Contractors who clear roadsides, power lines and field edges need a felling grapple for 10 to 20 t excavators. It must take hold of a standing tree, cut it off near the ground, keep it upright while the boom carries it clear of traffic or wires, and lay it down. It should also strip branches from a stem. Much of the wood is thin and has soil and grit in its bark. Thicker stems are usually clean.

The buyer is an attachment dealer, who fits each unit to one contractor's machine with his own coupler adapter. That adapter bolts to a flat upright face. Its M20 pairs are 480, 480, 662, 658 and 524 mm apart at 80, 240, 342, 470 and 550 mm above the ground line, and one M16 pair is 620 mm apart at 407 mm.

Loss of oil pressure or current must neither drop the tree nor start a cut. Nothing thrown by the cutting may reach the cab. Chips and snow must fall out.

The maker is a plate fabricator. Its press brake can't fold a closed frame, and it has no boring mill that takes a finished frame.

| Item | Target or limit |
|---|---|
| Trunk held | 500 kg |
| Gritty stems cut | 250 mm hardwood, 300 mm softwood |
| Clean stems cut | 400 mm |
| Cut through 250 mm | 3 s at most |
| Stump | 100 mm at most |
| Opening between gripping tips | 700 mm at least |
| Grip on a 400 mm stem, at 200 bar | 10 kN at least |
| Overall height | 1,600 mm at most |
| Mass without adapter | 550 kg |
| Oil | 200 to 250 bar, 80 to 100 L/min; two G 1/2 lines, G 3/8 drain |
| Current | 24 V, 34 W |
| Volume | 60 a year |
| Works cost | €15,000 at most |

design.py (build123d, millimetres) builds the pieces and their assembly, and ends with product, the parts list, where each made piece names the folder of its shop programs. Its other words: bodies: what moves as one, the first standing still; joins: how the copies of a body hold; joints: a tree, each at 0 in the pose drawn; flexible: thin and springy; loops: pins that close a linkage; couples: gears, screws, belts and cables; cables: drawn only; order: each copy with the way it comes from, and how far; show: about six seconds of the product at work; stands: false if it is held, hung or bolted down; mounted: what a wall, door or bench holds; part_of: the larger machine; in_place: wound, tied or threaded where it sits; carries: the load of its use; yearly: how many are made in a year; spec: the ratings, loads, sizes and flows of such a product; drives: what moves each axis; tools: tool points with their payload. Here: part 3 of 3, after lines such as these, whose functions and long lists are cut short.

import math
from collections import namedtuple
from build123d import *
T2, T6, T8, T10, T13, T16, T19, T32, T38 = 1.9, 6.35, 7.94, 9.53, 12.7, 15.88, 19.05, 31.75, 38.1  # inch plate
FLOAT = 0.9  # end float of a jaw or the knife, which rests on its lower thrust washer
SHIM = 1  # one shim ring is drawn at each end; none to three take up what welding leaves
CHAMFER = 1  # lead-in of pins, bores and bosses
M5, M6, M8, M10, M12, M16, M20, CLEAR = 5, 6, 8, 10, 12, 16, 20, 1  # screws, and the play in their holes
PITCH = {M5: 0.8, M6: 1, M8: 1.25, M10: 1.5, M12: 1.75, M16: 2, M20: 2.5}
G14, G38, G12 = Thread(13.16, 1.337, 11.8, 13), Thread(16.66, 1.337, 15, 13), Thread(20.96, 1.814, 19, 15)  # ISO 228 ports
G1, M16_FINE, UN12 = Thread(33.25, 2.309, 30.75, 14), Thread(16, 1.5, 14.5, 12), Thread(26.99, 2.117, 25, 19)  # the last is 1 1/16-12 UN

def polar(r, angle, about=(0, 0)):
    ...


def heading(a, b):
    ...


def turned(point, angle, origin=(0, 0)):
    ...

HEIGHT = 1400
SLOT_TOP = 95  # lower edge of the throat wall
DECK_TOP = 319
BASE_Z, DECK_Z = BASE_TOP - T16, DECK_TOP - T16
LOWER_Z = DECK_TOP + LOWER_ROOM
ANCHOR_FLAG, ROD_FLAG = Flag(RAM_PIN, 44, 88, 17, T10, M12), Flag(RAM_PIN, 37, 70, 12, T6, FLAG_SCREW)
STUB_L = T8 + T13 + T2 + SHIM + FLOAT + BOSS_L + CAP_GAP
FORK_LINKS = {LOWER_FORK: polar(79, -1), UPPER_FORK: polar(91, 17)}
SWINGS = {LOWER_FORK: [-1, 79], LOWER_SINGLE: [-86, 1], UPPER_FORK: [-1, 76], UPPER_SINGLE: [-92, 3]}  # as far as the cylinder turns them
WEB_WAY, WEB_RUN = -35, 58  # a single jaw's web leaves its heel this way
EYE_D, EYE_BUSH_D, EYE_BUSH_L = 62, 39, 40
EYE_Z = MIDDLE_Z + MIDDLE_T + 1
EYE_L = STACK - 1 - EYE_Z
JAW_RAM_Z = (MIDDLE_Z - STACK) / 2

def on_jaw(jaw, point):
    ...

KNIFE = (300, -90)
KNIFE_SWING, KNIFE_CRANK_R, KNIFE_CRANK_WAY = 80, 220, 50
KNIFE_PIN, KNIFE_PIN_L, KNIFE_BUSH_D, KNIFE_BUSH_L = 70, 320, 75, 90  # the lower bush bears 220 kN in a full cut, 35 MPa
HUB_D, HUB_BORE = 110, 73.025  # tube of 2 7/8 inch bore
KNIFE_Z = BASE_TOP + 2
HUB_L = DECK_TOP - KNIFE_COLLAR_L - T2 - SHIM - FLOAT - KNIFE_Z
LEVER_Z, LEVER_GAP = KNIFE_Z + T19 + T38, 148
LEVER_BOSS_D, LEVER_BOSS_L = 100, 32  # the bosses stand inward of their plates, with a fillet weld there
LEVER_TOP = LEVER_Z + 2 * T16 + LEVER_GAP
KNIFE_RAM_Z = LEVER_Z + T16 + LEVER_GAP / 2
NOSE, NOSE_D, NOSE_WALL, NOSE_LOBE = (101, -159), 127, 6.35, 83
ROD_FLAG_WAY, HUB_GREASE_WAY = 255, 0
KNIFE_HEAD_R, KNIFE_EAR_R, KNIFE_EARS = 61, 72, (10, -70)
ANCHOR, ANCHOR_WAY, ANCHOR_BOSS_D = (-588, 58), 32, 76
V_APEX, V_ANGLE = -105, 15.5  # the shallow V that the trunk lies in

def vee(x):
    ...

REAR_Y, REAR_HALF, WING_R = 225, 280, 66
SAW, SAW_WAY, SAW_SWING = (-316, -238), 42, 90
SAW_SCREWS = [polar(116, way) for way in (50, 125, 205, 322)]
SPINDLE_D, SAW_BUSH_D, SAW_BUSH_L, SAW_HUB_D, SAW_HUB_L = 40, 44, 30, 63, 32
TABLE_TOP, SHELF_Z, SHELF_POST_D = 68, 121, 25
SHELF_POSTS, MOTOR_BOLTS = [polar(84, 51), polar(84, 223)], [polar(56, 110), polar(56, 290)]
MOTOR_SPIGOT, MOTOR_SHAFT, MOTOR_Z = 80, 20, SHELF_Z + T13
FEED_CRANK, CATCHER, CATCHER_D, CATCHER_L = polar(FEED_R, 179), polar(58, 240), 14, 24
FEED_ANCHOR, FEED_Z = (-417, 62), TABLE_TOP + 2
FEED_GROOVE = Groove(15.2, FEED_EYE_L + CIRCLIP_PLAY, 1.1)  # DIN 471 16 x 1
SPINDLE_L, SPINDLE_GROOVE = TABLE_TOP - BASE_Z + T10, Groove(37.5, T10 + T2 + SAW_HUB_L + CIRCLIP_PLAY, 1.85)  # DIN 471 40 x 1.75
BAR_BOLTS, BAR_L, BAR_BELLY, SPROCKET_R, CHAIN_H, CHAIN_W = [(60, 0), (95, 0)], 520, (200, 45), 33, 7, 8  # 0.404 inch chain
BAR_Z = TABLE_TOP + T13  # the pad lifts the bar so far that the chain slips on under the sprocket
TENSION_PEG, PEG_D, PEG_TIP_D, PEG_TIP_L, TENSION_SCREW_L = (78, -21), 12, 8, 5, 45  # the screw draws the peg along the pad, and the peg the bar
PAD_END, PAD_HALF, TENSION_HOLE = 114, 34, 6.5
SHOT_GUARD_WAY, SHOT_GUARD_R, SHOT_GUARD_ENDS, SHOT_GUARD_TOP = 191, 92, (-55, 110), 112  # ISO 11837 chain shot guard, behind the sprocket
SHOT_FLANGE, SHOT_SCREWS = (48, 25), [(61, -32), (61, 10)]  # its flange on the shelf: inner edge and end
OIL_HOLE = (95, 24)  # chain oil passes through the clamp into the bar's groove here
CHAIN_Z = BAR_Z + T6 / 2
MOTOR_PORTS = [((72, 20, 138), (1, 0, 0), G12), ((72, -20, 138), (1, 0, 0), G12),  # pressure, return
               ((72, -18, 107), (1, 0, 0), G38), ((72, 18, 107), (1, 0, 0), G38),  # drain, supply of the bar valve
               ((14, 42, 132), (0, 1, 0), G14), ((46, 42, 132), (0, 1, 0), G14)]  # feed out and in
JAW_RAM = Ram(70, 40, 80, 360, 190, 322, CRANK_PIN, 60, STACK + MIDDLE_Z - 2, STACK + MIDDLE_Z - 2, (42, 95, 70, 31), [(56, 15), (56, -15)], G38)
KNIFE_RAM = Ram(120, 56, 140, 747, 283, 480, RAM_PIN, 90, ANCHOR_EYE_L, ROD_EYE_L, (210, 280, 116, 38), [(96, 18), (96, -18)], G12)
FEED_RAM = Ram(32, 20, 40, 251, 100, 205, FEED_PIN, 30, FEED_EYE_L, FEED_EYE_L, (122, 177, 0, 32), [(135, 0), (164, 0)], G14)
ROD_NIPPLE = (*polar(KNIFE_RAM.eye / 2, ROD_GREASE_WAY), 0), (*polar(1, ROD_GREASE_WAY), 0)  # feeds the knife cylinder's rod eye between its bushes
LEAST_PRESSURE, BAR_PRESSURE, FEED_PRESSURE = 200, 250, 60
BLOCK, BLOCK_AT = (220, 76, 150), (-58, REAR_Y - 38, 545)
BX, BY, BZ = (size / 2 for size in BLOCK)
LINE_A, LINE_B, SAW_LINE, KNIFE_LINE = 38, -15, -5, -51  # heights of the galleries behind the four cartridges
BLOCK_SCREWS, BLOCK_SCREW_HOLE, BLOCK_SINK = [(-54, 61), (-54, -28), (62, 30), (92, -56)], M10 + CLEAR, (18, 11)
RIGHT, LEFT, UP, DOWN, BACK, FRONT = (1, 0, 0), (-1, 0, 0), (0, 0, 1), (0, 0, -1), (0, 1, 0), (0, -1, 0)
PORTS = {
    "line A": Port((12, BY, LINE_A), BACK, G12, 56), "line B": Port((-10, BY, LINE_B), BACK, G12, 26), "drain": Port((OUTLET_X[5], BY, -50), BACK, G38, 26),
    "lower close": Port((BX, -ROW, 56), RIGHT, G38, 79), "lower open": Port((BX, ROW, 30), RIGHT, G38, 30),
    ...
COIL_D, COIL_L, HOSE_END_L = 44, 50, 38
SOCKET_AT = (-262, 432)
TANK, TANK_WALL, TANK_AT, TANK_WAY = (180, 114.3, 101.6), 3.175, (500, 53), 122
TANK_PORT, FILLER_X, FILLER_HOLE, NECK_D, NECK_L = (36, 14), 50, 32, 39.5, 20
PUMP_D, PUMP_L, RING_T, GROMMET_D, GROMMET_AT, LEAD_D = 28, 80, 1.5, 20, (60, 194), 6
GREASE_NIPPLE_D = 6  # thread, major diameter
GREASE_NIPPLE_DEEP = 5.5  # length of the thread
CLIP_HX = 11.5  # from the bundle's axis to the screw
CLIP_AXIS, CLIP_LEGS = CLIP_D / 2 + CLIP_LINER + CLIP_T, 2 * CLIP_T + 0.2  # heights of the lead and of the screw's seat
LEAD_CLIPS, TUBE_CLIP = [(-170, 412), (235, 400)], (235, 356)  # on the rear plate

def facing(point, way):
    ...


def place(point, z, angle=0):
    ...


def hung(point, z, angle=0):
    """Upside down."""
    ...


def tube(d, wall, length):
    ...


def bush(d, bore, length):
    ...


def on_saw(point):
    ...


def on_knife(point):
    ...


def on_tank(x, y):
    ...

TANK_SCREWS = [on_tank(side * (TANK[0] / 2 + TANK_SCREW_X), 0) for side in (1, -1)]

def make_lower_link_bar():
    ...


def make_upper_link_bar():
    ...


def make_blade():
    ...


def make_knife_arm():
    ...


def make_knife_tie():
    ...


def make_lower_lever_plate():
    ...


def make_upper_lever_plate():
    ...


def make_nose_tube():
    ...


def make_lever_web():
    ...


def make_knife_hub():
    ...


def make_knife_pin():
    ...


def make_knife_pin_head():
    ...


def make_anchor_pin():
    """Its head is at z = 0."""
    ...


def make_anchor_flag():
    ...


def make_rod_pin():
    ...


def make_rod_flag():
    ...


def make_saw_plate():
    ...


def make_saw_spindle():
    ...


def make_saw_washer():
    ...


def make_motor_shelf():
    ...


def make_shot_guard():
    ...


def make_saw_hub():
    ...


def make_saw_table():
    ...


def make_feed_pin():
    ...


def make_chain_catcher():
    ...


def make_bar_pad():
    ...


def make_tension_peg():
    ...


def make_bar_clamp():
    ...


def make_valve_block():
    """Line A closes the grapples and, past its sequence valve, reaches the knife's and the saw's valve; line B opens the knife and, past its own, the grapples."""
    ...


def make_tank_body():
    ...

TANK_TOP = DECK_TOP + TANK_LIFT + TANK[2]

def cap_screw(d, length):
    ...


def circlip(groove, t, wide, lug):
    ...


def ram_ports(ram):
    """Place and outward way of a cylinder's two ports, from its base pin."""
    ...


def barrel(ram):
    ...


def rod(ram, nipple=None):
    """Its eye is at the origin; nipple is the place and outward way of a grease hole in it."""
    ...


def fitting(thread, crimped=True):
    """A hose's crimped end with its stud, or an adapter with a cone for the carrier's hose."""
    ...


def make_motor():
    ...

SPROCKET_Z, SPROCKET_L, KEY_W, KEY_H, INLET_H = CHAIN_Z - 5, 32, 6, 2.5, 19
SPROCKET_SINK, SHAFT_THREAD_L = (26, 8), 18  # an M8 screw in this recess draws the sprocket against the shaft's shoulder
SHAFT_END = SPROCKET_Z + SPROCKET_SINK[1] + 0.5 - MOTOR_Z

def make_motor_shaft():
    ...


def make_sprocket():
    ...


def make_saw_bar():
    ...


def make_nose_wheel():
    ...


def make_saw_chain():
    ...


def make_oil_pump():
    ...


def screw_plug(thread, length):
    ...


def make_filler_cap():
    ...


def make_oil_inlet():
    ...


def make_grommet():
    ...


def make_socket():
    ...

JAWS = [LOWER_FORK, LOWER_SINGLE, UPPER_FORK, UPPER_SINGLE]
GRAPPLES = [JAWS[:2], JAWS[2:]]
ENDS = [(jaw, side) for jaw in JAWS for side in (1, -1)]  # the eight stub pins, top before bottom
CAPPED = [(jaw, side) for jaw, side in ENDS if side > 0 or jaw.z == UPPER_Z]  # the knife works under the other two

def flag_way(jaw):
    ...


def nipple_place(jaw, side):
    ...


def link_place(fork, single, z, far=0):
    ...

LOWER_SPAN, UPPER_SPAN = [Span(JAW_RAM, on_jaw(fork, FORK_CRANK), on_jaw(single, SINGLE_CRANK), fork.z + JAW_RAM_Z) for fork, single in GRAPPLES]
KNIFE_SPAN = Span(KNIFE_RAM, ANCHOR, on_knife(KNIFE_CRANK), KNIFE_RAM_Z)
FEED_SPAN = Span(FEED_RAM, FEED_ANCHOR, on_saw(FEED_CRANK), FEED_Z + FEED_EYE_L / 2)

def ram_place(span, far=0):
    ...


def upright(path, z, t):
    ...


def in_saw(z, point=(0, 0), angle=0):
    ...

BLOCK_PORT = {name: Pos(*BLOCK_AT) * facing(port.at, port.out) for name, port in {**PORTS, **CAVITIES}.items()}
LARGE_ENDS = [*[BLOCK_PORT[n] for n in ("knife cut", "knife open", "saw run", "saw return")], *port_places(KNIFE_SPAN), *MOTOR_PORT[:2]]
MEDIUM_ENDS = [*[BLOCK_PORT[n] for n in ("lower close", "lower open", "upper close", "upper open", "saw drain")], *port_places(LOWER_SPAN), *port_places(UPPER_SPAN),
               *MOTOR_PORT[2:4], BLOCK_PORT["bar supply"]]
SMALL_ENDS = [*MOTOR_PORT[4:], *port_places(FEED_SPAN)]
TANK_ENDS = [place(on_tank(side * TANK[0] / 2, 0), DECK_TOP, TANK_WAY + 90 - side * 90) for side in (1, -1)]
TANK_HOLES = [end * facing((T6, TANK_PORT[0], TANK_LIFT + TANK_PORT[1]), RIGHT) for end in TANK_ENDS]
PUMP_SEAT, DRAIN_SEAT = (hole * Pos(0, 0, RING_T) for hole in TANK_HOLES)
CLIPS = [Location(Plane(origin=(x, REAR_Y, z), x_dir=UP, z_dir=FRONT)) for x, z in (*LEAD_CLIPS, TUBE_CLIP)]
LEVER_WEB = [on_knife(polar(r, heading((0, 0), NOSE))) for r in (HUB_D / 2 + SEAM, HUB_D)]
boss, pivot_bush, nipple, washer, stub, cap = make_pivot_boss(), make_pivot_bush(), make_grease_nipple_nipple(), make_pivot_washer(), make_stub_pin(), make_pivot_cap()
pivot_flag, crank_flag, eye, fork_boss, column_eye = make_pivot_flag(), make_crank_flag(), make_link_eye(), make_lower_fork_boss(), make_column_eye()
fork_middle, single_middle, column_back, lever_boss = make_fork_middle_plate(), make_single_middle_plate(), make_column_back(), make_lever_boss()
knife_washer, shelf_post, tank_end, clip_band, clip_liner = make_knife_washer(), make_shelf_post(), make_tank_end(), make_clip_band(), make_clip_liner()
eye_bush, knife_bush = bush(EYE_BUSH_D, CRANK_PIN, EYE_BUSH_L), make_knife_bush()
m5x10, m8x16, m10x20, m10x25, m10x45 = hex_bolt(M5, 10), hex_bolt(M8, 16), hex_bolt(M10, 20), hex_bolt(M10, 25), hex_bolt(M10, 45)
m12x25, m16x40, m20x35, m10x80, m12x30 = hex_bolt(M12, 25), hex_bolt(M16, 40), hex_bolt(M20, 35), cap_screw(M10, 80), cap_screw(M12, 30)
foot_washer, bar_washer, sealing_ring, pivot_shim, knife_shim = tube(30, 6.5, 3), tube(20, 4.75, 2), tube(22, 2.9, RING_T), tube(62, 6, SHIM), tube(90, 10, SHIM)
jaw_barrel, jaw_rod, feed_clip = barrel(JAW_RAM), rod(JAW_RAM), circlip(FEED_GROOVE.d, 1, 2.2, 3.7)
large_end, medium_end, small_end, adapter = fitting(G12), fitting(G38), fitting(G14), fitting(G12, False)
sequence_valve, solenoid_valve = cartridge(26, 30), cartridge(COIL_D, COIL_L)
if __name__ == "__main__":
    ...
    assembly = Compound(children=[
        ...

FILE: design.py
        link_place(*GRAPPLES[0], EYE_Z + (EYE_L - T32) / 2) * make_lower_link_bar(),  # Lower link bar-1
        link_place(*GRAPPLES[1], EYE_Z + (EYE_L - T32) / 2) * make_upper_link_bar(),  # Upper link bar-1
        *[link_place(*grapple, EYE_Z, far) * eye for grapple in GRAPPLES for far in (0, 1)],  # Link eye
        *[link_place(*grapple, EYE_Z + (EYE_L - EYE_BUSH_L) / 2, far) * eye_bush for grapple in GRAPPLES for far in (0, 1)],  # Link bush
        *[ram_place(span) * jaw_barrel for span in (LOWER_SPAN, UPPER_SPAN)],  # Jaw cylinder barrel
        *[ram_place(span, 1) * jaw_rod for span in (LOWER_SPAN, UPPER_SPAN)],  # Jaw cylinder rod
        place(KNIFE, KNIFE_Z) * make_blade(),  # Blade-1
        place(KNIFE, KNIFE_Z) * make_knife_arm(),  # Knife arm-1
        place(KNIFE, KNIFE_Z + T19) * make_knife_tie(),  # Knife tie-1
        place(KNIFE, KNIFE_Z, HUB_GREASE_WAY) * make_knife_hub(),  # Knife hub-1
        place(KNIFE, KNIFE_Z, HUB_GREASE_WAY) * facing((HUB_D / 2, 0, HUB_L / 2), RIGHT) * nipple,  # Grease nipple-9
        place(KNIFE, KNIFE_Z + CHAMFER) * knife_bush,  # Knife bush-1
        hung(KNIFE, KNIFE_Z + HUB_L - CHAMFER) * knife_bush,  # Knife bush-2
        *[place(KNIFE, KNIFE_Z + z) * knife_shim for z in (-SHIM, HUB_L)],  # Knife shim
        *[place(KNIFE, KNIFE_Z + z) * knife_washer for z in (-SHIM - T2, HUB_L + SHIM + FLOAT / 2)],  # Knife washer
        place(KNIFE, LEVER_Z) * make_lower_lever_plate(),  # Lower lever plate-1
        place(KNIFE, LEVER_TOP - T16) * make_upper_lever_plate(),  # Upper lever plate-1
        *[place(KNIFE_SPAN.tip, z) * lever_boss for z in (LEVER_Z, LEVER_TOP - LEVER_BOSS_L)],  # Lever boss
        place(on_knife(NOSE), LEVER_Z + T16) * make_nose_tube(),  # Nose tube-1
        upright(LEVER_WEB, LEVER_Z + T16, T10) * make_lever_web(),  # Lever web-1
        hung(KNIFE, DECK_TOP + T10) * make_knife_pin(),  # Knife pin-1
        place(KNIFE, DECK_TOP) * make_knife_pin_head(),  # Knife pin head-1
        *[place(polar(KNIFE_EAR_R, way, KNIFE), DECK_TOP + T10) * m12x25 for way in KNIFE_EARS],  # Keeper screw
        hung(ANCHOR, DECK_TOP + T10) * make_anchor_pin(),  # Anchor pin-1
        place(ANCHOR, DECK_TOP, ANCHOR_WAY) * make_anchor_flag(),  # Anchor flag-1
        place(ANCHOR, DECK_TOP + T10) * nipple,  # Grease nipple-10
        place(polar(ANCHOR_FLAG.reach, ANCHOR_WAY, ANCHOR), DECK_TOP + T10) * m12x25,  # Keeper screw-3
        hung(KNIFE_SPAN.tip, LEVER_TOP + ROD_FLAG.t) * make_rod_pin(),  # Rod pin-1
        place(KNIFE_SPAN.tip, LEVER_TOP, ROD_FLAG_WAY) * make_rod_flag(),  # Rod flag-1
        place(polar(ROD_FLAG.reach, ROD_FLAG_WAY, KNIFE_SPAN.tip), LEVER_TOP + ROD_FLAG.t) * m10x20,  # Flag screw-7
        ram_place(KNIFE_SPAN) * barrel(KNIFE_RAM),  # Knife cylinder barrel-1
        ram_place(KNIFE_SPAN, 1) * rod(KNIFE_RAM, ROD_NIPPLE),  # Knife cylinder rod-1
        ram_place(KNIFE_SPAN, 1) * facing(*ROD_NIPPLE) * nipple,  # Grease nipple-11
        in_saw(BASE_Z - T10) * make_saw_plate(),  # Saw plate-1
        *[hung(on_saw(at), BASE_Z - T10) * m10x25 for at in SAW_SCREWS],  # Cassette screw
        in_saw(BASE_Z - T10) * make_saw_spindle(),  # Saw spindle-1
        *[hung(on_saw(at), BASE_Z) * shelf_post for at in SHELF_POSTS],  # Shelf post
        in_saw(BASE_Z) * make_saw_washer(),  # Saw washer-1
        in_saw(BASE_Z + T2) * make_saw_hub(),  # Saw hub-1
        in_saw(BASE_Z + T2 + (SAW_HUB_L - SAW_BUSH_L) / 2) * bush(SAW_BUSH_D, SPINDLE_D, SAW_BUSH_L),  # Saw bush-1
        in_saw(BASE_Z - T10 + SPINDLE_GROOVE.z) * circlip(SPINDLE_GROOVE.d, 1.75, 4.4, 6),  # Spindle circlip-1
        in_saw(TABLE_TOP - T13) * make_saw_table(),  # Saw table-1
        in_saw(FEED_Z, FEED_CRANK) * make_feed_pin(),  # Feed pin-1
        in_saw(TABLE_TOP, CATCHER) * make_chain_catcher(),  # Chain catcher-1
        in_saw(SHELF_Z) * make_motor_shelf(),  # Motor shelf-1
        *[in_saw(MOTOR_Z, at) * m12x30 for at in SHELF_POSTS],  # Shelf screw
        in_saw(MOTOR_Z) * make_motor(),  # Saw motor-1
        in_saw(MOTOR_Z) * make_motor_shaft(),  # Saw motor shaft-1
        *[in_saw(MOTOR_Z + T13, at) * m12x25 for at in MOTOR_BOLTS],  # Motor screw
        in_saw(SPROCKET_Z) * make_sprocket(),  # Sprocket-1
        hung(SAW, SPROCKET_Z + SPROCKET_SINK[1]) * tube(24, 7.8, 2),  # Sprocket washer-1

        hung(SAW, SPROCKET_Z + SPROCKET_SINK[1] - 2) * m8x16,  # Sprocket screw-1
        in_saw(0, angle=SHOT_GUARD_WAY) * make_shot_guard(),  # Shot guard-1
        *[in_saw(MOTOR_Z + T6, turned(at, SHOT_GUARD_WAY)) * m8x16 for at in SHOT_SCREWS],  # Guard screw
        in_saw(TABLE_TOP) * make_bar_pad(),  # Bar pad-1
        in_saw(TABLE_TOP + (T13 + PEG_D) / 2, TENSION_PEG) * make_tension_peg(),  # Tension peg-1
        in_saw(TABLE_TOP) * facing((PAD_END, TENSION_PEG[1], T13 / 2), RIGHT) * cap_screw(M6, TENSION_SCREW_L),  # Tension screw-1
        in_saw(BAR_Z) * make_saw_bar(),  # Saw bar-1
        in_saw(CHAIN_Z - 1, (BAR_L, 0)) * make_nose_wheel(),  # Nose wheel-1
        in_saw(CHAIN_Z) * make_saw_chain(),  # Saw chain-1
        in_saw(BAR_Z + T6) * make_bar_clamp(),  # Bar clamp-1
        in_saw(BAR_Z + T6 + T13, OIL_HOLE) * make_oil_inlet(),  # Oil inlet-1
        *[hung(on_saw(at), TABLE_TOP - T13) * bar_washer for at in BAR_BOLTS],  # Bar washer
        *[hung(on_saw(at), TABLE_TOP - T13 - 2) * m10x45 for at in BAR_BOLTS],  # Bar screw
        ram_place(FEED_SPAN) * barrel(FEED_RAM),  # Feed cylinder barrel-1
        ram_place(FEED_SPAN, 1) * rod(FEED_RAM),  # Feed cylinder rod-1
        *[place(at, FEED_Z + FEED_GROOVE.z) * feed_clip for at in FEED_SPAN[1:3]],  # Feed circlip
        Location(BLOCK_AT) * make_valve_block(),  # Valve block-1
        *[Pos(*BLOCK_AT) * facing((x, BLOCK_SINK[1] - BY, z), FRONT) * m10x80 for x, z in BLOCK_SCREWS],  # Block screw
        *[BLOCK_PORT[name] * sequence_valve for name in ("cut sequence", "release sequence")],  # Sequence valve
        *[BLOCK_PORT[name] * solenoid_valve for name in ("knife", "saw")],  # Solenoid valve
        BLOCK_PORT["gauge"] * screw_plug(G38, 10),  # Gauge plug-1
        *[BLOCK_PORT[name] * adapter for name in ("line A", "line B")],  # Line adapter
        BLOCK_PORT["drain"] * fitting(G38, False),  # Drain adapter-1
        *[at * large_end for at in LARGE_ENDS],  # Large hose end
        *[at * medium_end for at in MEDIUM_ENDS],  # Medium hose end
        *[at * small_end for at in SMALL_ENDS],  # Small hose end
        facing((SOCKET_AT[0], REAR_Y + T16, SOCKET_AT[1]), BACK) * make_socket(),  # Socket-1
        place(TANK_AT, TANK_TOP - TANK[2] / 2, TANK_WAY) * make_tank_body(),  # Tank body-1
        *[at * tank_end for at in TANK_ENDS],  # Tank end
        *[place(at, DECK_TOP + T6) * m10x20 for at in TANK_SCREWS],  # Tank screw
        place(on_tank(FILLER_X, 0), TANK_TOP) * tube(NECK_D, (NECK_D - G1.d) / 2, NECK_L),  # Filler neck-1
        place(on_tank(FILLER_X, 0), TANK_TOP + NECK_L) * make_filler_cap(),  # Filler cap-1
        *[at * sealing_ring for at in TANK_HOLES],  # Sealing ring
        PUMP_SEAT * make_oil_pump(),  # Oil pump-1
        DRAIN_SEAT * screw_plug(M16_FINE, M16_FINE.deep),  # Tank plug-1
        place(GROMMET_AT, DECK_Z) * make_grommet(),  # Grommet-1
        *[at * clip_band for at in CLIPS],  # Clip band
        *[at * clip_liner for at in CLIPS],  # Clip liner
        *[at * Pos(CLIP_HX, 0, CLIP_LEGS) * m5x10 for at in CLIPS],  # Clip screw
    ])


# ================================================================ product
ORANGE = "#f8660a paint"
S355, S690, WEAR, ALLOY, BRONZE, ALUMINIUM = "structural steel S355", "structural steel S690", "wear steel 450 HB", "alloy steel 42CrMo4", "phosphor bronze", "aluminium 7075-T6"
JAW_NAMES = ["Lower fork", "Lower single", "Upper fork", "Upper single"]
LEVELS = ["lower", "upper"]
BOSSES = ["Lower fork boss-1", "Lower fork boss-2", *[f"Pivot boss-{n}" for n in range(1, 7)]]  # in the order of ENDS


def made(material, finish, *names):
    return {name: {"folder": name.lower().replace(" ", "_"), "material": material, "finish": finish} for name in names}


def bought(name, grams, finish="zinc steel", material="steel", threads=()):
    return {"bought": name, "material": material, "finish": finish, "grams": grams, **({"threads": list(threads)} if threads else {})}


def thread(size, at, out, deep, male=False):
    return {"male": male, "d": size[0], "pitch": size[1], "from": list(at), "to": [a - o * deep for a, o in zip(at, out)]}


def stud(size, deep=0):
    return [thread(size, (0, 0, 0), UP, deep or size.deep - 3, True)]


def cylinder(name, ram, words, barrel_grams, rod_grams, finish=ORANGE, rod_threads=()):
    sold_as = f"hydraulic cylinder {ram.bore}/{ram.rod} x {ram.stroke}, bushed eyes for {ram.pin} mm pins, {words}"
    return {f"{name} barrel": bought(sold_as, barrel_grams, finish, threads=[thread(ram.thread, *port, ram.thread.deep) for port in ram_ports(ram)]),
            f"{name} rod": bought(sold_as, rod_grams, finish, "steel, hard chromed", rod_threads)}


def each(name, *numbers):
    return [f"{name}-{n}" for n in numbers]


def welds(one, *others):
    return [[one, other, "weld"] for other in others]


def put(copies, way=None, travel=0):
    return {"put": [copies] if isinstance(copies, str) else copies, **({"from": [round(v, 4) for v in way], "travel": travel} if way else {})}


def along(copies, *moves):
    return {**put(copies), "path": [[round(v, 2) for v in move] for move in moves]}


def level(angle, length=1):
    return *polar(length, angle), 0


def outward(location):
    return tuple(Plane(location).z_dir)


def screwed_in(name, places, *numbers):
    return [put(f"{name}-{n}", outward(places[n - 1]), 50) for n in numbers]


def flagged(pin_copy, flag_copy, way=UP):
    """A pin with its flag welded on, built aside."""
    return {"group": pin_copy, "steps": [put(pin_copy), put(flag_copy, way, 20)]}


def jaw_pieces(k):
    name, fork, pair = JAW_NAMES[k], k % 2 == 0, k // 2 + 1
    top, bottom, face, web, heel = (f"{name} {part}-1" for part in ("top plate", "bottom plate", "face", "web", "heel"))
    return top, bottom, face, web, heel, f"{'Fork' if fork else 'Single'} middle plate-{pair}", each(f"{name} spacer", 1, 2), each(f"{LEVELS[k // 2].title()} link lug", 1) * fork, each(f"{name} root bar", 1) * fork


def jaw_pins(k):
    """The crank pins that a jaw carries, each with its flag and screw."""
    pair = 3 * (k // 2)
    pins = [(f"{JAW_NAMES[k]} pin-1", pair + 1 + k % 2)] + [(f"{LEVELS[k // 2].title()} link pin-1", pair + 3)] * (k % 2 == 0)
    return [(copy, f"Crank flag-{n}", f"Flag screw-{n}") for copy, n in pins]


def jaw_body(k):
    *plates, spacer_pair, lugs, bars = jaw_pieces(k)
    caps = [CAPPED.index(end) + 1 for end in ENDS[2 * k:2 * k + 2] if end in CAPPED]
    stubs = [copy for name in ("Stub pin", "Pivot flag", "Stub screw", "Pivot shim", "Pivot washer") for copy in each(name, 2 * k + 1, 2 * k + 2)]
    return [*plates, *spacer_pair, *lugs, *bars, *stubs, *each("Pivot cap", *caps), *each("Cap bolt", *caps), *[copy for trio in jaw_pins(k) for copy in trio]]


def jaw_welds(k):
    top, bottom, face, web, heel, middle, (upper, lower), lugs, bars = jaw_pieces(k)
    return [*welds(top, face, web, heel, upper), *welds(bottom, face, web, heel, lower), *welds(web, *bars or [face], heel, middle, *lugs), *welds(middle, heel, *lugs), *welds(face, *bars),
            *[[copy, flag_copy, "weld"] for copy, flag_copy, _ in jaw_pins(k)]]


def jaw_steps(k):
    top, bottom, face, web, heel, middle, (upper, lower), lugs, bars = jaw_pieces(k)
    turn, fork = JAWS[k].turn, k % 2 == 0
    return {"group": JAW_NAMES[k], "steps": [
        {"group": heel, "steps": [put(heel), put(middle, UP, 200), put(web, level(turn + (0 if fork else WEB_WAY)), 100), *[put(copy, level(turn + 90), 30) for copy in lugs]]},
        put(bottom), put(lower, UP, 20), put("@" + heel, UP, 100),
        {"group": top, "steps": [put(top), put(upper, DOWN, 20)]}, put("@" + top, UP, 100), *[put(copy, level(turn + (90 if fork else -90)), 300) for copy in (face, *bars)]]}


def stub_steps(k):
    """The stubs go in from inside the jaw."""
    jaw, steps = JAWS[k], []
    for n, side in ((2 * k + 1, 1), (2 * k + 2, -1)):
        inward = jaw.gap + 62 if side > 0 and jaw.x < 0 else STUB_L - T8 + 1  # a fork's upper stub passes under the link
        way_out = [level(jaw.turn + 90, 95), (0, -800, 0)] if jaw.x < 0 else [level(jaw.turn - 95, 110), (0, -800, 0)]
        steps += [*[put(f"Pivot {ring}-{n}", LEFT if jaw.x < 0 else RIGHT, 200) for ring in ("shim", "washer")], flagged(f"Stub pin-{n}", f"Pivot flag-{n}", (0, 0, -side)),
                  along(f"@Stub pin-{n}", (0, 0, -side * inward), *way_out), along(f"Stub screw-{n}", (0, 0, -side * 21), level(jaw.turn + flag_way(jaw) + (180 if jaw.x < 0 else 0), 48 if jaw.x < 0 else 1), *way_out)]
        if (jaw, side) in CAPPED:
            m = CAPPED.index((jaw, side)) + 1
            steps += [put(f"Pivot cap-{m}", (0, 0, side), 20), put(f"Cap bolt-{m}", (0, 0, side), 50)]
    return steps


def grapple_steps(g):
    name, (fork, single), n = LEVELS[g], (2 * g, 2 * g + 1), g + 1
    (crank, crank_flag_copy, crank_screw), (link, link_flag, link_screw) = jaw_pins(fork)
    (far, far_flag, far_screw), = jaw_pins(single)
    eyes, bushes = each("Link eye", 2 * g + 1, 2 * g + 2), each("Link bush", 2 * g + 1, 2 * g + 2)
    return [
        {"group": f"{name} fork with link", "steps": [
            jaw_steps(fork), put("@" + JAW_NAMES[fork]),
            {"group": f"{name} link", "steps": [put(f"{name.title()} link bar-1"), put(eyes, UP, 50), put(bushes, UP, 50)]}, put(f"@{name} link", level(10), 100),
            flagged(link, link_flag), put("@" + link, UP, 160), put(link_screw, UP, 30)]},
        put(f"@{name} fork with link", LEFT, 900), *stub_steps(fork),
        {"group": f"{name} cylinder", "steps": [put([f"Jaw cylinder barrel-{n}", f"Jaw cylinder rod-{n}"]), *screwed_in("Medium hose end", MEDIUM_ENDS, 6 + 2 * g, 7 + 2 * g)]},
        put(f"@{name} cylinder", RIGHT, 700), flagged(crank, crank_flag_copy), put("@" + crank, UP, 360), put(crank_screw, UP, 60),
        jaw_steps(single), put("@" + JAW_NAMES[single], RIGHT, 400), *stub_steps(single),
        flagged(far, far_flag), put("@" + far, UP, 360), put(far_screw, UP, 60)]


def bearings(*numbers):
    return [step for n in numbers for step in (put(f"Pivot bush-{n}", (0, 0, -ENDS[n - 1][1]), 60), put(f"Grease nipple-{n}", outward(nipple_place(*ENDS[n - 1])), 30))]


def hinge(name, on, moves, point, z, **more):
    return {"name": name, "type": "hinge", "on": on, "moves": moves, "at": [*point[:2], z], "axis": [0, 0, 1], **more}


def ram_joints(name, on, span):
    out = math.dist(span.base, span.tip) - span.ram.closed
    return [hinge(f"{name} barrel", on, f"{name} barrel", span.base, span.z),
            {"name": f"{name} cylinder", "type": "slide", "on": f"{name} barrel", "moves": f"{name} rod", "at": [*span.tip, span.z],
             "axis": list(level(heading(span.base, span.tip))), "range": [round(-out, 2), round(span.ram.stroke - out, 2)]}]


def loop(a, b, point, z):
    return {"between": [a, b], "at": [*point, z], "axis": [0, 0, 1]}


def thrust(ram, bar, pulls=False):
    return round(math.pi / 4 * (ram.bore ** 2 - pulls * ram.rod ** 2) * bar / 10)


def ram_drive(name, copies, ram, bar, speed, pulls=False):
    return {"joint": f"{name} cylinder", "by": copies, "rated": thrust(ram, bar * LEAST_PRESSURE / BAR_PRESSURE, pulls), "peak": thrust(ram, bar, pulls), "speed": speed, "brake": bool(ram.block[2])}


def in_port(name):
    return list((BLOCK_PORT[name] * Pos(0, 0, -PORTS[name].thread.deep)).position)


def mouth(body, location, way=1):
    """Where a hose leaves (1) or enters (-1) a hose end."""
    return [body, list((location * Pos(0, 0, HOSE_END_L)).position), [way * v for v in outward(location)]]


def hose(d, start, *through):
    *between, end = through
    return {"d": d, "finish": "black rubber", "through": [mouth(*start), *[[body, list(at), list(way)] for body, at, way in between], mouth(*end, -1)]}


def lead(d, *through):
    return {"d": d, "finish": "black rubber", "through": [[*(body or ["frame"]), list(at), list(way)] for at, way, *body in through]}


def through_clip(at, way):
    return [((at[0] + way * run, REAR_Y - CLIP_AXIS, at[1]), (way, 0, 0)) for run in (-15, 15)]


def on_pump(run, up=0):
    return tuple((Pos(0, 0, up) * PUMP_SEAT * Pos(0, 0, run)).position)


SAW_MOTOR = "bent-axis hydraulic saw motor 10 cc with bar feed and return valve and return check, 350 bar, 10000 rpm"
PAYLOAD = 500  # kg of trunk
KNIFE_FORCE, STEM_R = 132000, 333  # through 250 mm of beech, whose middle lies this far from the knife's pivot
GRIP_FORCE, GRIP_R = 10000, 330
OVER_RAM = 280  # the saw's hoses cross the knife cylinder at this height
SOCKET_END, COIL_END = (SOCKET_AT[0], REAR_Y - 4, SOCKET_AT[1]), BLOCK_AT[0] - BX - 12 - COIL_L
KNIFE_COPIES = ["Blade-1", "Knife arm-1", "Knife tie-1", "Knife hub-1", "Lower lever plate-1", "Upper lever plate-1", "Lever boss-1", "Lever boss-2", "Nose tube-1", "Lever web-1"]

product = {
    "name": "Felling grapple with knife, saw and upper grapple",
    "yearly": 60,
    "pieces": {
        **made(S355, ORANGE, "Skirt", "Throat wall", "Throat strut", "Guard wall", "Rear guard", "Post", "Side wall", "Brow plate", "Rear plate",
               "Lower spine", "Pivot boss", "Lower fork boss", "Nipple guard", "Knife boss", "Knife collar", "Anchor boss", "Anchor collar", "Feed anchor",
               "Foot plate", "Column shell", "Column back", "Column eye", "Upper spine", "Head back",
               *[f"{jaw} {part}" for jaw in JAW_NAMES for part in ("web", "heel", "spacer")],
               *[f"{name.title()} {part}" for name in LEVELS for part in ("fork root bar", "link lug", "link bar")],
               "Single middle plate", "Link eye", "Crank flag", "Pivot cap", "Tank body", "Tank end",
               "Knife tie", "Lower lever plate", "Upper lever plate", "Lever boss", "Nose tube", "Lever web", "Knife pin head", "Anchor flag", "Rod flag"),
        **made(S355, "black paint", "Saw plate", "Shelf post", "Motor shelf", "Shot guard", "Saw hub", "Saw table", "Saw spindle", "Feed pin", "Chain catcher",
               "Bar pad", "Tension peg", "Bar clamp"),
        **made(WEAR, ORANGE, *[f"{jaw} face" for jaw in JAW_NAMES], "Knife arm"),
        **made(WEAR, "dark grey paint", "Blade"),
        **made(S690, ORANGE, "Knife hub"),
        **made(WEAR, ORANGE, "Base plate", "Deck", "Top plate", "Seat plate", "Crown plate", "Pivot flag", "Fork middle plate", *[f"{jaw} {side} plate" for jaw in JAW_NAMES for side in ("top", "bottom")]),
        # The pins' bar comes quenched and tempered; the paint is masked off all that runs.
        **made(ALLOY, ORANGE, *[f"{jaw} pin" for jaw in JAW_NAMES], "Lower link pin", "Upper link pin", "Stub pin", "Knife pin", "Anchor pin", "Rod pin"),
        **made(BRONZE, "bronze", "Pivot washer", "Knife washer", "Saw washer"),
        **made(ALUMINIUM, "black paint", "Valve block"),
        # Screws are of class 10.9. All but the bar's, its tensioner's and the guard's are set with thread locker, which isn't listed as a join
        **{name: {"bought": "ISO4017 M10x20", "finish": ORANGE} for name in ("Flag screw", "Stub screw", "Tank screw")},
        "Cassette screw": {"bought": "ISO4017 M10x25"},
        "Keeper screw": {"bought": "ISO4017 M12x25", "finish": ORANGE},
        "Motor screw": {"bought": "ISO4017 M12x25"},
        "Cap bolt": {"bought": "ISO4017 M20x35", "finish": ORANGE},
        "Foot bolt": {"bought": "ISO4017 M16x40"},
        "Foot washer": {"bought": "ISO7089 M16"},
        "Bar screw": {"bought": "ISO4017 M10x45"},
        "Bar washer": {"bought": "ISO7089 M10"},
        "Clip screw": {"bought": "ISO4017 M5x10"},
        "Block screw": {"bought": "ISO4762 M10x80"},
        "Shelf screw": {"bought": "ISO4762 M12x30"},
        "Tension screw": {"bought": "ISO4762 M6x45"},
        **{name: {"bought": "ISO4017 M8x16"} for name in ("Sprocket screw", "Guard screw")},
        "Sprocket washer": bought("large or penny washer ISO7093 M8, 24 x 2, zinc steel", 6.2),
        "Pivot shim": bought("shim ring 50 x 62 x 1, steel, DIN 988", 8.3, "steel", "steel strip, cold rolled"),
        "Knife shim": bought("shim ring 70 x 90 x 1, steel, DIN 988", 19.7, "steel", "steel strip, cold rolled"),
        "Pivot bush": bought("high-strength bronze bush CuZn25Al5 50 x 55 x 55, with grease holes and grooves", 180, "bronze", "bronze"),
        "Knife bush": bought("high-strength bronze bush CuZn25Al5 70 x 75 x 90, with grease grooves", 405, "bronze", "bronze"),
        "Link bush": bought("wrapped composite bush 35 x 39 x 40", 70, "tin-plated steel", "steel strip with sintered bronze and PTFE lining"),
        "Saw bush": bought("wrapped composite bush 40 x 44 x 30", 59, "tin-plated steel", "steel strip with sintered bronze and PTFE lining"),
        "Grease nipple": bought("grease nipple M6, DIN 71412 A, straight", 3.1, material="zinc steel", threads=stud((6, 1), GREASE_NIPPLE_DEEP)),
        "Feed circlip": bought("shaft circlip DIN 471 16 x 1, groove 15.2 x 1.1", 0.8, "blackened spring steel", "spring steel"),
        "Spindle circlip": bought("shaft circlip DIN 471 40 x 1.75, groove 37.5 x 1.85", 6, "blackened spring steel", "spring steel"),
        **cylinder("Jaw cylinder", JAW_RAM, "with load-holding valve, 250 bar", 6800, 4500),
        **cylinder("Knife cylinder", KNIFE_RAM, "rod eye tapped M6 for grease, with load-holding valve, 250 bar", 29500, 20200,
                   rod_threads=[thread((GREASE_NIPPLE_D, PITCH[M6]), *ROD_NIPPLE, 2 * GREASE_NIPPLE_DEEP)]),
        **cylinder("Feed cylinder", FEED_RAM, "250 bar", 1100, 700, "black paint"),
        "Saw motor": bought(SAW_MOTOR, 6800, "black paint", "cast iron", [thread(size, at, out, size.deep) for at, out, size in MOTOR_PORTS]),
        "Saw motor shaft": bought(SAW_MOTOR, 490, "steel", threads=[thread((M8, PITCH[M8]), (0, 0, SHAFT_END), DOWN, SHAFT_THREAD_L)]),
        "Sprocket": bought("saw sprocket 0.404 inch, 11 teeth, 20 mm keyed bore", 380, "blackened steel", "hardened steel"),
        "Saw bar": bought("harvester guide bar 54 cm, 0.404 inch, gauge 2.0, with nose sprocket", 1700, "#1b5fb4 paint", "hardened steel"),
        "Nose wheel": bought("harvester guide bar 54 cm, 0.404 inch, gauge 2.0, with nose sprocket", 45, "steel", "hardened steel"),
        "Saw chain": bought("harvester saw chain 0.404 inch, gauge 2.0", 520, "blackened steel", "hardened steel"),
        "Sequence valve": bought("kick-down sequence cartridge valve with return check, SAE size 12, 100 L/min, set to 160 bar", 330, threads=stud(UN12)),
        "Solenoid valve": bought("2/2 solenoid poppet cartridge valve, normally shut both ways, SAE size 12, 100 L/min, 24 V 22 W, with plug", 680, "black paint", threads=stud(UN12)),
        "Gauge plug": bought("blanking plug G 3/8 with captive seal, hexagon socket 8, 400 bar", 22, threads=stud(G38)),
        "Line adapter": bought("hydraulic adapter G 1/2 male with captive seal, 60 degree cone", 110, threads=stud(G12)),
        "Drain adapter": bought("hydraulic adapter G 3/8 male with captive seal, 60 degree cone", 70, threads=stud(G38)),
        "Large hose end": bought("crimped hose end DN12, G 1/2 swivel stud with captive seal, 280 bar", 140, threads=stud(G12)),
        "Medium hose end": bought("crimped hose end DN8, G 3/8 swivel stud with captive seal, 350 bar", 90, threads=stud(G38)),
        "Small hose end": bought("crimped hose end DN5, G 1/4 swivel stud with captive seal, 400 bar", 65, threads=stud(G14)),
        "Socket": bought("panel socket M12 A-coded, 4 poles, 4 A, IP67, M16 x 1.5 stud", 45, "nickel", "brass", stud(M16_FINE, T16 + 4)),
        "Oil pump": bought("solenoid chain oil pump 24 V 12 W, M16 x 1.5 inlet, with plug", 240, "black paint", threads=stud(M16_FINE)),
        "Oil inlet": bought("push-in fitting M6, 6 mm tube, straight, 10 bar", 11, "nickel", "brass", stud((M6, PITCH[M6]), 5)),
        "Filler neck": bought("steel weld socket G 1, half length, EN 10241", 70, ORANGE, "mild steel S235", [thread(G1, (0, 0, NECK_L), UP, NECK_L)]),
        "Filler cap": bought("filler cap G 1 with seal, breather and dipstick", 55, "black plastic", "PA6-GF30", stud(G1, G1.deep)),
        "Sealing ring": bought("flat sealing ring DIN 7603 16 x 22 x 1.5, copper, for M16", 2.3, "copper", "copper, annealed"),
        "Grommet": bought("rubber grommet for a 20 mm hole, 20 x 6, 16 mm plate", 7, "black rubber", "rubber NBR"),
        "Clip band": bought("P-clip 6 mm, band 12 wide, rubber-lined steel, M5", 4.4, material="zinc steel"),
        "Clip liner": {**bought("P-clip 6 mm, band 12 wide, rubber-lined steel, M5", 0.7, "black rubber", "rubber"), "flexible": True},
        "Tank plug": bought("screw plug DIN908 M16x1.5, steel, hexagon socket 8", 22, threads=stud(M16_FINE, M16_FINE.deep))},
    "bodies": {
        "frame": [],
        **{name.lower(): jaw_body(k) for k, name in enumerate(JAW_NAMES)},
        **{f"{name} link": [f"{name.title()} link bar-1", *each("Link eye", 2 * g + 1, 2 * g + 2), *each("Link bush", 2 * g + 1, 2 * g + 2)] for g, name in enumerate(LEVELS)},
        **{f"{name} barrel": [f"Jaw cylinder barrel-{g + 1}", *each("Medium hose end", 6 + 2 * g, 7 + 2 * g)] for g, name in enumerate(LEVELS)},
        **{f"{name} rod": [f"Jaw cylinder rod-{g + 1}"] for g, name in enumerate(LEVELS)},
        "knife": [*KNIFE_COPIES, *each("Knife bush", 1, 2), *each("Knife shim", 1, 2), *each("Knife washer", 1, 2), "Grease nipple-9", "Rod pin-1", "Rod flag-1", "Flag screw-7"],
        "knife barrel": ["Knife cylinder barrel-1", *each("Large hose end", 5, 6)],
        "knife rod": ["Knife cylinder rod-1", "Grease nipple-11"],
        "saw bar": ["Saw table-1", "Saw hub-1", "Saw bush-1", "Feed pin-1", "Chain catcher-1", "Bar pad-1", "Tension peg-1", "Tension screw-1", "Saw bar-1", "Saw chain-1", "Bar clamp-1", "Oil inlet-1",
                    *each("Bar washer", 1, 2), *each("Bar screw", 1, 2), "Feed circlip-2"],
        "sprocket": ["Saw motor shaft-1", "Sprocket-1", "Sprocket washer-1", "Sprocket screw-1"],
        "nose wheel": ["Nose wheel-1"],
        "feed barrel": ["Feed cylinder barrel-1", *each("Small hose end", 3, 4)],
        "feed rod": ["Feed cylinder rod-1"]},
    # Welds are MAG fillets of 0.7 times the thinner plate, 9 at least round the knife's hub and tie. Blade and arm are welded through in their double V, and dressed flush.
    # Each pair of bosses is welded in on one close mandrel, and then honed in line with a portable hone on a guide bar.
    # Wear plate and pins are preheated, and welded with high-strength wire. The beads aren't drawn
    "joins": [
        *welds("Base plate-1", "Skirt-1", "Rear plate-1", "Post-1", "Side wall-1", "Guard wall-1", "Rear guard-1", "Knife boss-1", "Anchor boss-1", "Feed anchor-1"),
        *welds("Deck-1", "Rear plate-1", "Post-1", "Side wall-1", "Guard wall-1", "Throat wall-1", "Brow plate-1", "Knife collar-1", "Anchor collar-1", BOSSES[1], BOSSES[3], "Lower spine-1"),
        *welds("Side wall-1", "Post-1", "Brow plate-1"), *welds("Throat wall-1", "Brow plate-1", "Lower spine-1"), *welds("Throat strut-1", "Throat wall-1", "Rear plate-1"),
        *welds("Top plate-1", "Lower spine-1", "Rear plate-1", BOSSES[0], BOSSES[2], "Nipple guard-1"),
        *welds("Foot plate-1", "Column shell-1", "Column back-1", "Column back-2"), *welds("Column shell-1", "Column back-1", "Column back-2", "Upper spine-1"),
        *welds("Column back-1", "Column back-2", "Column eye-1"), *welds("Column back-2", "Column eye-2"),
        *welds("Seat plate-1", "Column shell-1", "Column back-1", "Column back-2", "Upper spine-1", "Head back-1", BOSSES[5], BOSSES[7]),
        *welds("Crown plate-1", "Upper spine-1", "Head back-1", BOSSES[4], BOSSES[6]),
        *[join for k in range(4) for join in jaw_welds(k)],
        *[[f"Stub pin-{n}", f"Pivot flag-{n}", "weld"] for n in range(1, 9)],
        *[[f"Pivot bush-{n}", copy, "press"] for n, copy in enumerate(BOSSES, 1)],
        *welds("Lower link bar-1", *each("Link eye", 1, 2)), *welds("Upper link bar-1", *each("Link eye", 3, 4)),
        *[[f"Link bush-{n}", f"Link eye-{n}", "press"] for n in range(1, 5)],
        *welds("Knife arm-1", "Blade-1", "Knife hub-1", "Knife tie-1"), *welds("Knife tie-1", "Knife hub-1"),
        *welds("Lower lever plate-1", "Knife tie-1", "Knife hub-1", "Nose tube-1", "Lever web-1", "Lever boss-1"),
        *welds("Upper lever plate-1", "Knife hub-1", "Nose tube-1", "Lever web-1", "Lever boss-2"), *welds("Lever web-1", "Knife hub-1", "Nose tube-1"),
        *[[copy, "Knife hub-1", "press"] for copy in each("Knife bush", 1, 2)],
        *welds("Knife pin-1", "Knife pin head-1"), *welds("Anchor pin-1", "Anchor flag-1"), *welds("Rod pin-1", "Rod flag-1"),
        *welds("Saw plate-1", "Saw spindle-1", *each("Shelf post", 1, 2)), *welds("Saw table-1", "Saw hub-1", "Feed pin-1", "Chain catcher-1"), ["Saw bush-1", "Saw hub-1", "press"],
        ["Spindle circlip-1", "Saw spindle-1", "snap"], ["Feed circlip-1", "Feed anchor-1", "snap"], ["Feed circlip-2", "Feed pin-1", "snap"],
        *welds("Tank body-1", *each("Tank end", 1, 2), "Filler neck-1"), ["Grommet-1", "Deck-1", "snap"]],
    "joints": [
        *[joint for name, (fork, single), span in zip(LEVELS, GRAPPLES, (LOWER_SPAN, UPPER_SPAN)) for joint in (
            hinge(f"{name} fork", "frame", f"{name} fork", (fork.x, 0), fork.z, range=SWINGS[fork]),
            hinge(f"{name} single", "frame", f"{name} single", (single.x, 0), single.z, range=SWINGS[single]),
            hinge(f"{name} link", f"{name} fork", f"{name} link", on_jaw(fork, FORK_LINKS[fork]), fork.z + EYE_Z + EYE_L / 2), *ram_joints(name, f"{name} fork", span))],
        hinge("knife", "frame", "knife", KNIFE, KNIFE_RAM_Z, range=[0, KNIFE_SWING]), *ram_joints("knife", "frame", KNIFE_SPAN),
        hinge("saw swing", "frame", "saw bar", SAW, BASE_Z + SAW_HUB_L / 2, range=[-SAW_SWING, 0]), *ram_joints("feed", "frame", FEED_SPAN),
        hinge("saw sprocket", "frame", "sprocket", SAW, MOTOR_Z), hinge("nose wheel", "saw bar", "nose wheel", on_saw((BAR_L, 0)), CHAIN_Z)],
    "loops": [
        *[loop(f"{name} {body}", f"{name} single", span.tip, z) for name, span in zip(LEVELS, (LOWER_SPAN, UPPER_SPAN))
          for body, z in (("link", span.z - JAW_RAM_Z + EYE_Z + EYE_L / 2), ("rod", span.z))],
        loop("knife rod", "knife", KNIFE_SPAN.tip, KNIFE_SPAN.z), loop("feed rod", "saw bar", FEED_SPAN.tip, FEED_SPAN.z)],
    "couples": [{"follows": "nose wheel", "drive": "saw sprocket", "between": ["Nose wheel-1", "Sprocket-1"], "belt": "Saw chain-1"}],
    "drives": [  # rated at 200 bar, peak at 250
        *[ram_drive(name, [f"Jaw cylinder barrel-{g + 1}", f"Jaw cylinder rod-{g + 1}"], JAW_RAM, BAR_PRESSURE, 120) for g, name in enumerate(LEVELS)],
        ram_drive("knife", ["Knife cylinder barrel-1", "Knife cylinder rod-1"], KNIFE_RAM, BAR_PRESSURE, 140),
        ram_drive("feed", ["Feed cylinder barrel-1", "Feed cylinder rod-1"], FEED_RAM, FEED_PRESSURE, 60, pulls=True),
        {"joint": "saw sprocket", "by": ["Saw motor-1", "Saw motor shaft-1"], "rated": 29, "peak": 36, "speed": 54000}],
    "tools": [{"on": "Lower spine-1", "at": [0, V_APEX - 155, LOWER_Z], "payload_kg": PAYLOAD}],
    # Oil: the carrier gives 200 to 250 bar and 80 to 100 L/min on lines A and B, with a free drain. Line A closes both grapples, whose holding valves are the brakes,
    # and at 160 bar its sequence valve drops wide open to two solenoid valves, the knife's and the saw's. Without current both are shut, and nothing cuts.
    # Line A also feeds the motor's bar valve, which gives the feed cylinder 60 bar and vents to the drain: outward while the motor has pressure, and back
    # to park, by its spring, once the saw button is let go. So the bar is withdrawn with the grip kept. Its override swings the bar out to change the chain.
    # Line B first draws the knife back; only at 160 bar does its own sequence valve open the jaws. The motor's check keeps line B off the saw.
    # With its valve off, the knife is locked on the piston's side, where no pressure is stepped up, and stays in its slot for sawing and loading.
    # The carrier's safety lever stops the flow and cuts the 24 V.
    # Hoses are ISO 11237 R19, 280 bar: DN12 bends to R90, DN8 to R55, DN5 to R45. They wear spiral wrap where they pass a plate's edge; it isn't drawn
    # 24 V, 1.4 A, through a 3 A fuse in the cab and the four-pole socket: the knife-or-saw switch feeds either the knife's coil (0.9 A), or the saw button,
    # and by that the saw's coil (0.9 A) and the chain oil pump (0.5 A). Each of the two has a return core.
    "cables": [
        hose(16, ("lower barrel", MEDIUM_ENDS[6]), ("frame", (140, 122, 437), RIGHT), ("frame", (220, 162, 506), (0, 0.5, 0.87)), ("frame", (140, 202, 575), LEFT), ("frame", MEDIUM_ENDS[1])),
        hose(16, ("lower barrel", MEDIUM_ENDS[5]), ("frame", (140, 122, 456), RIGHT), ("frame", (217, 147, 528), (0, 0.33, 0.94)), ("frame", (140, 172, 601), LEFT), ("frame", MEDIUM_ENDS[0])),
        hose(16, ("upper barrel", MEDIUM_ENDS[8]), ("frame", (43, 104, 1086), DOWN), ("frame", (5, 60, 880), DOWN), ("frame", MEDIUM_ENDS[2])),
        hose(16, ("upper barrel", MEDIUM_ENDS[7]), ("frame", (42, 124, 1092), DOWN), ("frame", (30, 84, 880), DOWN), ("frame", MEDIUM_ENDS[3])),
        hose(20, ("knife barrel", LARGE_ENDS[4]), ("frame", (-112, 172, 370), UP), ("frame", LARGE_ENDS[0])),
        hose(20, ("knife barrel", LARGE_ENDS[5]), ("frame", (-90, 202, 360), UP), ("frame", LARGE_ENDS[1])),
        hose(20, ("frame", LARGE_ENDS[6]), ("frame", (-125, 40, OVER_RAM), level(66)), ("frame", LARGE_ENDS[2])),
        hose(20, ("frame", LARGE_ENDS[7]), ("frame", (-75, 55, OVER_RAM), level(78)), ("frame", LARGE_ENDS[3])),
        hose(16, ("frame", MEDIUM_ENDS[10]), ("frame", (-50, 30, 245), level(72)), ("frame", MEDIUM_ENDS[11])),
        hose(16, ("frame", MEDIUM_ENDS[9]), ("frame", (-10, 55, 245), level(80)), ("frame", MEDIUM_ENDS[4])),
        hose(11, ("frame", SMALL_ENDS[0]), ("feed barrel", SMALL_ENDS[3])),
        hose(11, ("frame", SMALL_ENDS[1]), ("feed barrel", SMALL_ENDS[2])),
        lead(LEAD_D, (on_pump(PUMP_L), outward(PUMP_SEAT)), ((325, 212, TUBE_CLIP[1]), level(174)), *through_clip(TUBE_CLIP, -1), ((GROMMET_AT[0] + 32, GROMMET_AT[1], TUBE_CLIP[1]), LEFT),
             ((*GROMMET_AT, DECK_TOP + 5), DOWN), ((*GROMMET_AT, DECK_Z - 8), DOWN), ((GROMMET_AT[0], 140, 250), FRONT), ((-20, -5, 234), (-0.6, -0.8, -0.1)), ((-140, -115, 229), level(218)),
             ((-205, -220, 200), (-0.3, -0.2, -0.9)), ((*on_saw(OIL_HOLE), BAR_Z + T6 + T13 + INLET_H), DOWN, "saw bar")),  # chain oil: wrapped with the motor's drain hose, then a loop for the bar's swing
        *[lead(LEAD_D, (SOCKET_END, FRONT), ((SOCKET_AT[0], y, SOCKET_AT[1] + 35), UP), ((SOCKET_AT[0], y, BLOCK_AT[2] + z - 30), UP), ((COIL_END, y, BLOCK_AT[2] + z), RIGHT))
          for y, z in ((186, KNIFE_LINE), (186, SAW_LINE))],
        lead(LEAD_D, (SOCKET_END, FRONT), ((SOCKET_AT[0] + 26, 196, SOCKET_AT[1] - 8), (0.95, 0, -0.3)), *through_clip(LEAD_CLIPS[0], 1), *through_clip(LEAD_CLIPS[1], 1),
             ((320, 190, 400), level(-15)), (on_pump(45, PUMP_D / 2), DOWN))],
    "order": [
        # the lower frame
        put("Base plate-1"), put("Skirt-1", FRONT, 400), put(["Knife boss-1", "Anchor boss-1", "Feed anchor-1"], UP, 40), put("Rear plate-1", BACK, 30),
        put(["Post-1", "Guard wall-1", "Rear guard-1", "Throat strut-1"], UP, 20), put("Side wall-1", UP, 280), put("Deck-1", UP, 400), put("Throat wall-1", FRONT, 400),
        put("Brow plate-1", level(230), 60), put(["Knife collar-1", "Anchor collar-1", BOSSES[1], BOSSES[3]], UP, 60), put("Lower spine-1", UP, 20), put("Top plate-1", UP, 40),
        put([BOSSES[0], BOSSES[2]], UP, 70), put("Nipple guard-1", UP, 40), *bearings(1, 2, 3, 4),
        # the saw
        {"group": "cassette", "steps": [
            put("Saw plate-1"), put(["Saw spindle-1", *each("Shelf post", 1, 2)], UP, 20), put("Saw washer-1", UP, 60),
            {"group": "table", "steps": [put("Saw table-1"), put(["Saw hub-1", "Feed pin-1"], DOWN, 50), put("Chain catcher-1", UP, 20), put("Saw bush-1", UP, 50)]},
            put("@table", UP, 120), put("Spindle circlip-1", UP, 20), put("Motor shelf-1", UP, 20), put(each("Shelf screw", 1, 2), UP, 40),
            {"group": "motor", "steps": [put(["Saw motor-1", "Saw motor shaft-1"]), put("Sprocket-1", DOWN, 40), put("Sprocket washer-1", DOWN, 20), put("Sprocket screw-1", DOWN, 30),
                                         *screwed_in("Large hose end", LARGE_ENDS, 7, 8), *screwed_in("Medium hose end", MEDIUM_ENDS, 10, 11), *screwed_in("Small hose end", SMALL_ENDS, 1, 2)]},
            put("@motor", UP, 80), put(each("Motor screw", 1, 2), UP, 30)]},
        put("@cassette", DOWN, 300), put(each("Cassette screw", 1, 2, 3, 4), DOWN, 40),
        {"group": "feed", "steps": [put(["Feed cylinder barrel-1", "Feed cylinder rod-1"]), *screwed_in("Small hose end", SMALL_ENDS, 3, 4)]},
        along("@feed", (0, 0, 25.5), (-32, 0, 0), (-10, 40, 0), (0, 0, 30), (0, 520, 0)), along("Feed circlip-1", (0, 0, 30), (0, 200, 0)), along("Feed circlip-2", (0, 0, 10), level(235, 200)),
        {"group": "pad", "steps": [put("Bar pad-1"), put("Tension peg-1", UP, 20), put("Tension screw-1", level(SAW_WAY), 50)]}, put("@pad", level(SAW_WAY - 90), 400),
        along(["Saw bar-1", "Nose wheel-1"], (0, 0, PEG_TIP_L), level(SAW_WAY, 40), level(SAW_WAY - 90, 700)),
        {"put": ["Saw chain-1"], "in_place": "wound"},  # the closed loop is slipped under the sprocket and laid round the bar
        {"group": "clamp", "steps": [put("Bar clamp-1"), put("Oil inlet-1", UP, 20)]}, along("@clamp", (0, 0, 2), level(SAW_WAY, 45), level(SAW_WAY + 90, 120), (0, 0, 30), level(110, 500)),
        put(each("Bar washer", 1, 2), DOWN, 60), put(each("Bar screw", 1, 2), DOWN, 90),
        put("Shot guard-1", level(SAW_WAY + SHOT_GUARD_WAY + 10), 200), put(each("Guard screw", 1, 2), UP, 25),
        # the knife
        *[along(f"Knife {ring}-1", (0, 0, 5), level(-70, 300)) for ring in ("washer", "shim")],

        {"group": "knife", "steps": [
            put("Knife arm-1"), put("Blade-1", LEFT, 20), put("Knife hub-1", UP, 30), put("Knife tie-1", UP, 260), put("Lower lever plate-1", UP, 220), put("Nose tube-1", UP, 20),
            put("Lever web-1", UP, 200), put("Upper lever plate-1", UP, 40), put("Lever boss-1", DOWN, 40), put("Lever boss-2", UP, 40),
            put("Knife bush-1", DOWN, 50), put("Knife bush-2", UP, 50), put("Grease nipple-9", level(HUB_GREASE_WAY), 30)]},
        put("@knife", level(-74), 800), *[put(f"Knife {ring}-2", level(-70), 400) for ring in ("shim", "washer")],
        flagged("Knife pin-1", "Knife pin head-1"), along("@Knife pin-1", (0, 0, KNIFE_PIN_L - T10 + 2), (200, -200, 0)), put(each("Keeper screw", 1, 2), UP, 30),
        {"group": "knife cylinder", "steps": [put(["Knife cylinder barrel-1", "Knife cylinder rod-1"]), *screwed_in("Large hose end", LARGE_ENDS, 5, 6),
                                              put("Grease nipple-11", outward(ram_place(KNIFE_SPAN, 1) * facing(*ROD_NIPPLE)), 30)]},
        put("@knife cylinder", LEFT, 1200), flagged("Anchor pin-1", "Anchor flag-1"), put("@Anchor pin-1", UP, 300),
        flagged("Rod pin-1", "Rod flag-1"), put("@Rod pin-1", UP, 240), put("Flag screw-7", UP, 60),
        # valves and chain oil
        {"group": "valves", "steps": [
            put("Valve block-1"), *screwed_in("Large hose end", LARGE_ENDS, 1, 2, 3, 4), *screwed_in("Medium hose end", MEDIUM_ENDS, 1, 2, 3, 4, 5, 12), put("Gauge plug-1", UP, 20),
            put(["Sequence valve-1", *each("Solenoid valve", 1, 2)], LEFT, 60), put("Sequence valve-2", RIGHT, 60)]},
        along("@valves", (0, -2, 0), (0, 0, -20), (700, 0, 0)), put(each("Block screw", 1, 2, 3, 4), FRONT, 100), put([*each("Line adapter", 1, 2), "Drain adapter-1", "Socket-1"], BACK, 60),
        {"group": "tank", "steps": [
            put("Tank body-1"), put("Tank end-1", level(TANK_WAY), 20), put("Tank end-2", level(TANK_WAY + 180), 20), put("Filler neck-1", UP, 20), put("Filler cap-1", UP, 120),
            *[put(copy, outward(seat), 30) for seat, copies in ((PUMP_SEAT, ("Sealing ring-1", "Oil pump-1")), (DRAIN_SEAT, ("Sealing ring-2", "Tank plug-1"))) for copy in copies]]},
        put("Grommet-1", UP, 30), *[put(copies, FRONT, 20) for n in (1, 2, 3) for copies in ([f"Clip band-{n}", f"Clip liner-{n}"], f"Clip screw-{n}")],
        *grapple_steps(0), put(["Keeper screw-3", "Grease nipple-10"], UP, 30), put("@tank", UP, 400), put(each("Tank screw", 1, 2), UP, 30),
        # the column with the upper grapple
        {"group": "column", "steps": [
            put("Foot plate-1"), put("Column shell-1", UP, 30), put("Column back-1", UP, 420), put("Column back-2", UP, 420), put(each("Column eye", 1, 2), BACK, 30),
            put("Seat plate-1", UP, 20), put("Upper spine-1", UP, 30), put("Head back-1", UP, 20), put("Crown plate-1", UP, 50),
            put(BOSSES[4::2], UP, 70), put(BOSSES[5::2], DOWN, 70), *bearings(5, 6, 7, 8), *grapple_steps(1)]},
        put("@column", UP, 100), put(each("Foot washer", *range(1, 7)), UP, 10), put(each("Foot bolt", *range(1, 7)), UP, 50),
        *[along(f"Foot {name}-{n}", (0, 0, -45), (side * 70, 0, 0), (0, -700, 0)) for name in ("washer", "bolt") for n, side in ((7, 1), (8, -1))]],
    "show": [
        {"move": {"knife cylinder": -275}, "seconds": 0.8},
        {"move": {"lower cylinder": 120, "upper cylinder": 120}, "seconds": 1.2},
        {"move": {"knife cylinder": 0}, "seconds": 1.2},
        {"move": {"feed cylinder": -95, "saw sprocket": -3600}, "seconds": 1.2},
        {"move": {"feed cylinder": 0}, "seconds": 0.6},
        {"move": {"lower cylinder": 0, "upper cylinder": 0}, "seconds": 1}],
    "stands": False,
    "mounted": ["Rear plate-1"],
    "part_of": "excavator",
    "carries": [{"on": ["Lower fork face-1", "Lower single face-1", "Upper fork face-1", "Upper single face-1"], "newtons": 10 * PAYLOAD}],
    "spec": {
        "grams": 550000, "size": [None, None, HEIGHT], "volts": 24, "watts": 34,
        "mates": [["Valve block-1", "G1/2"], ["Valve block-1", "G3/8"]],
        "work": [{"drive": "knife cylinder", "by": "fluid", "out": "knife", "travel": KNIFE_SWING, "newtons": KNIFE_FORCE * STEM_R, "rated": thrust(KNIFE_RAM, LEAST_PRESSURE)},
                 *[{"drive": f"{name} cylinder", "by": "fluid", "out": f"{name} fork", "travel": SWINGS[fork][1], "newtons": GRIP_FORCE * GRIP_R, "rated": thrust(JAW_RAM, LEAST_PRESSURE)}
                   for name, (fork, _) in zip(LEVELS, GRAPPLES)]],
        "loads": [{"joint": "knife", "newton_metres": KNIFE_FORCE * STEM_R / 1000}, {"in": "Valve block-1", "bar": BAR_PRESSURE},
                  {"on": "Throat wall-1", "newtons": KNIFE_FORCE / 2, "way": list(BACK), "at": [*vee(-50), SLOT_TOP + 25]},
                  *[{"joint": name.lower(), "newton_metres": GRIP_FORCE * GRIP_R / 1000} for name in JAW_NAMES]],
        "flows": [{"of": "hydraulic oil", "bar": BAR_PRESSURE, "in": in_port(line), "out": in_port(port), "bore": 8}
                  for line, port in (("line A", "lower close"), ("line A", "upper close"), ("line A", "bar supply"), ("line B", "knife open"), ("line B", "saw return"))]}}
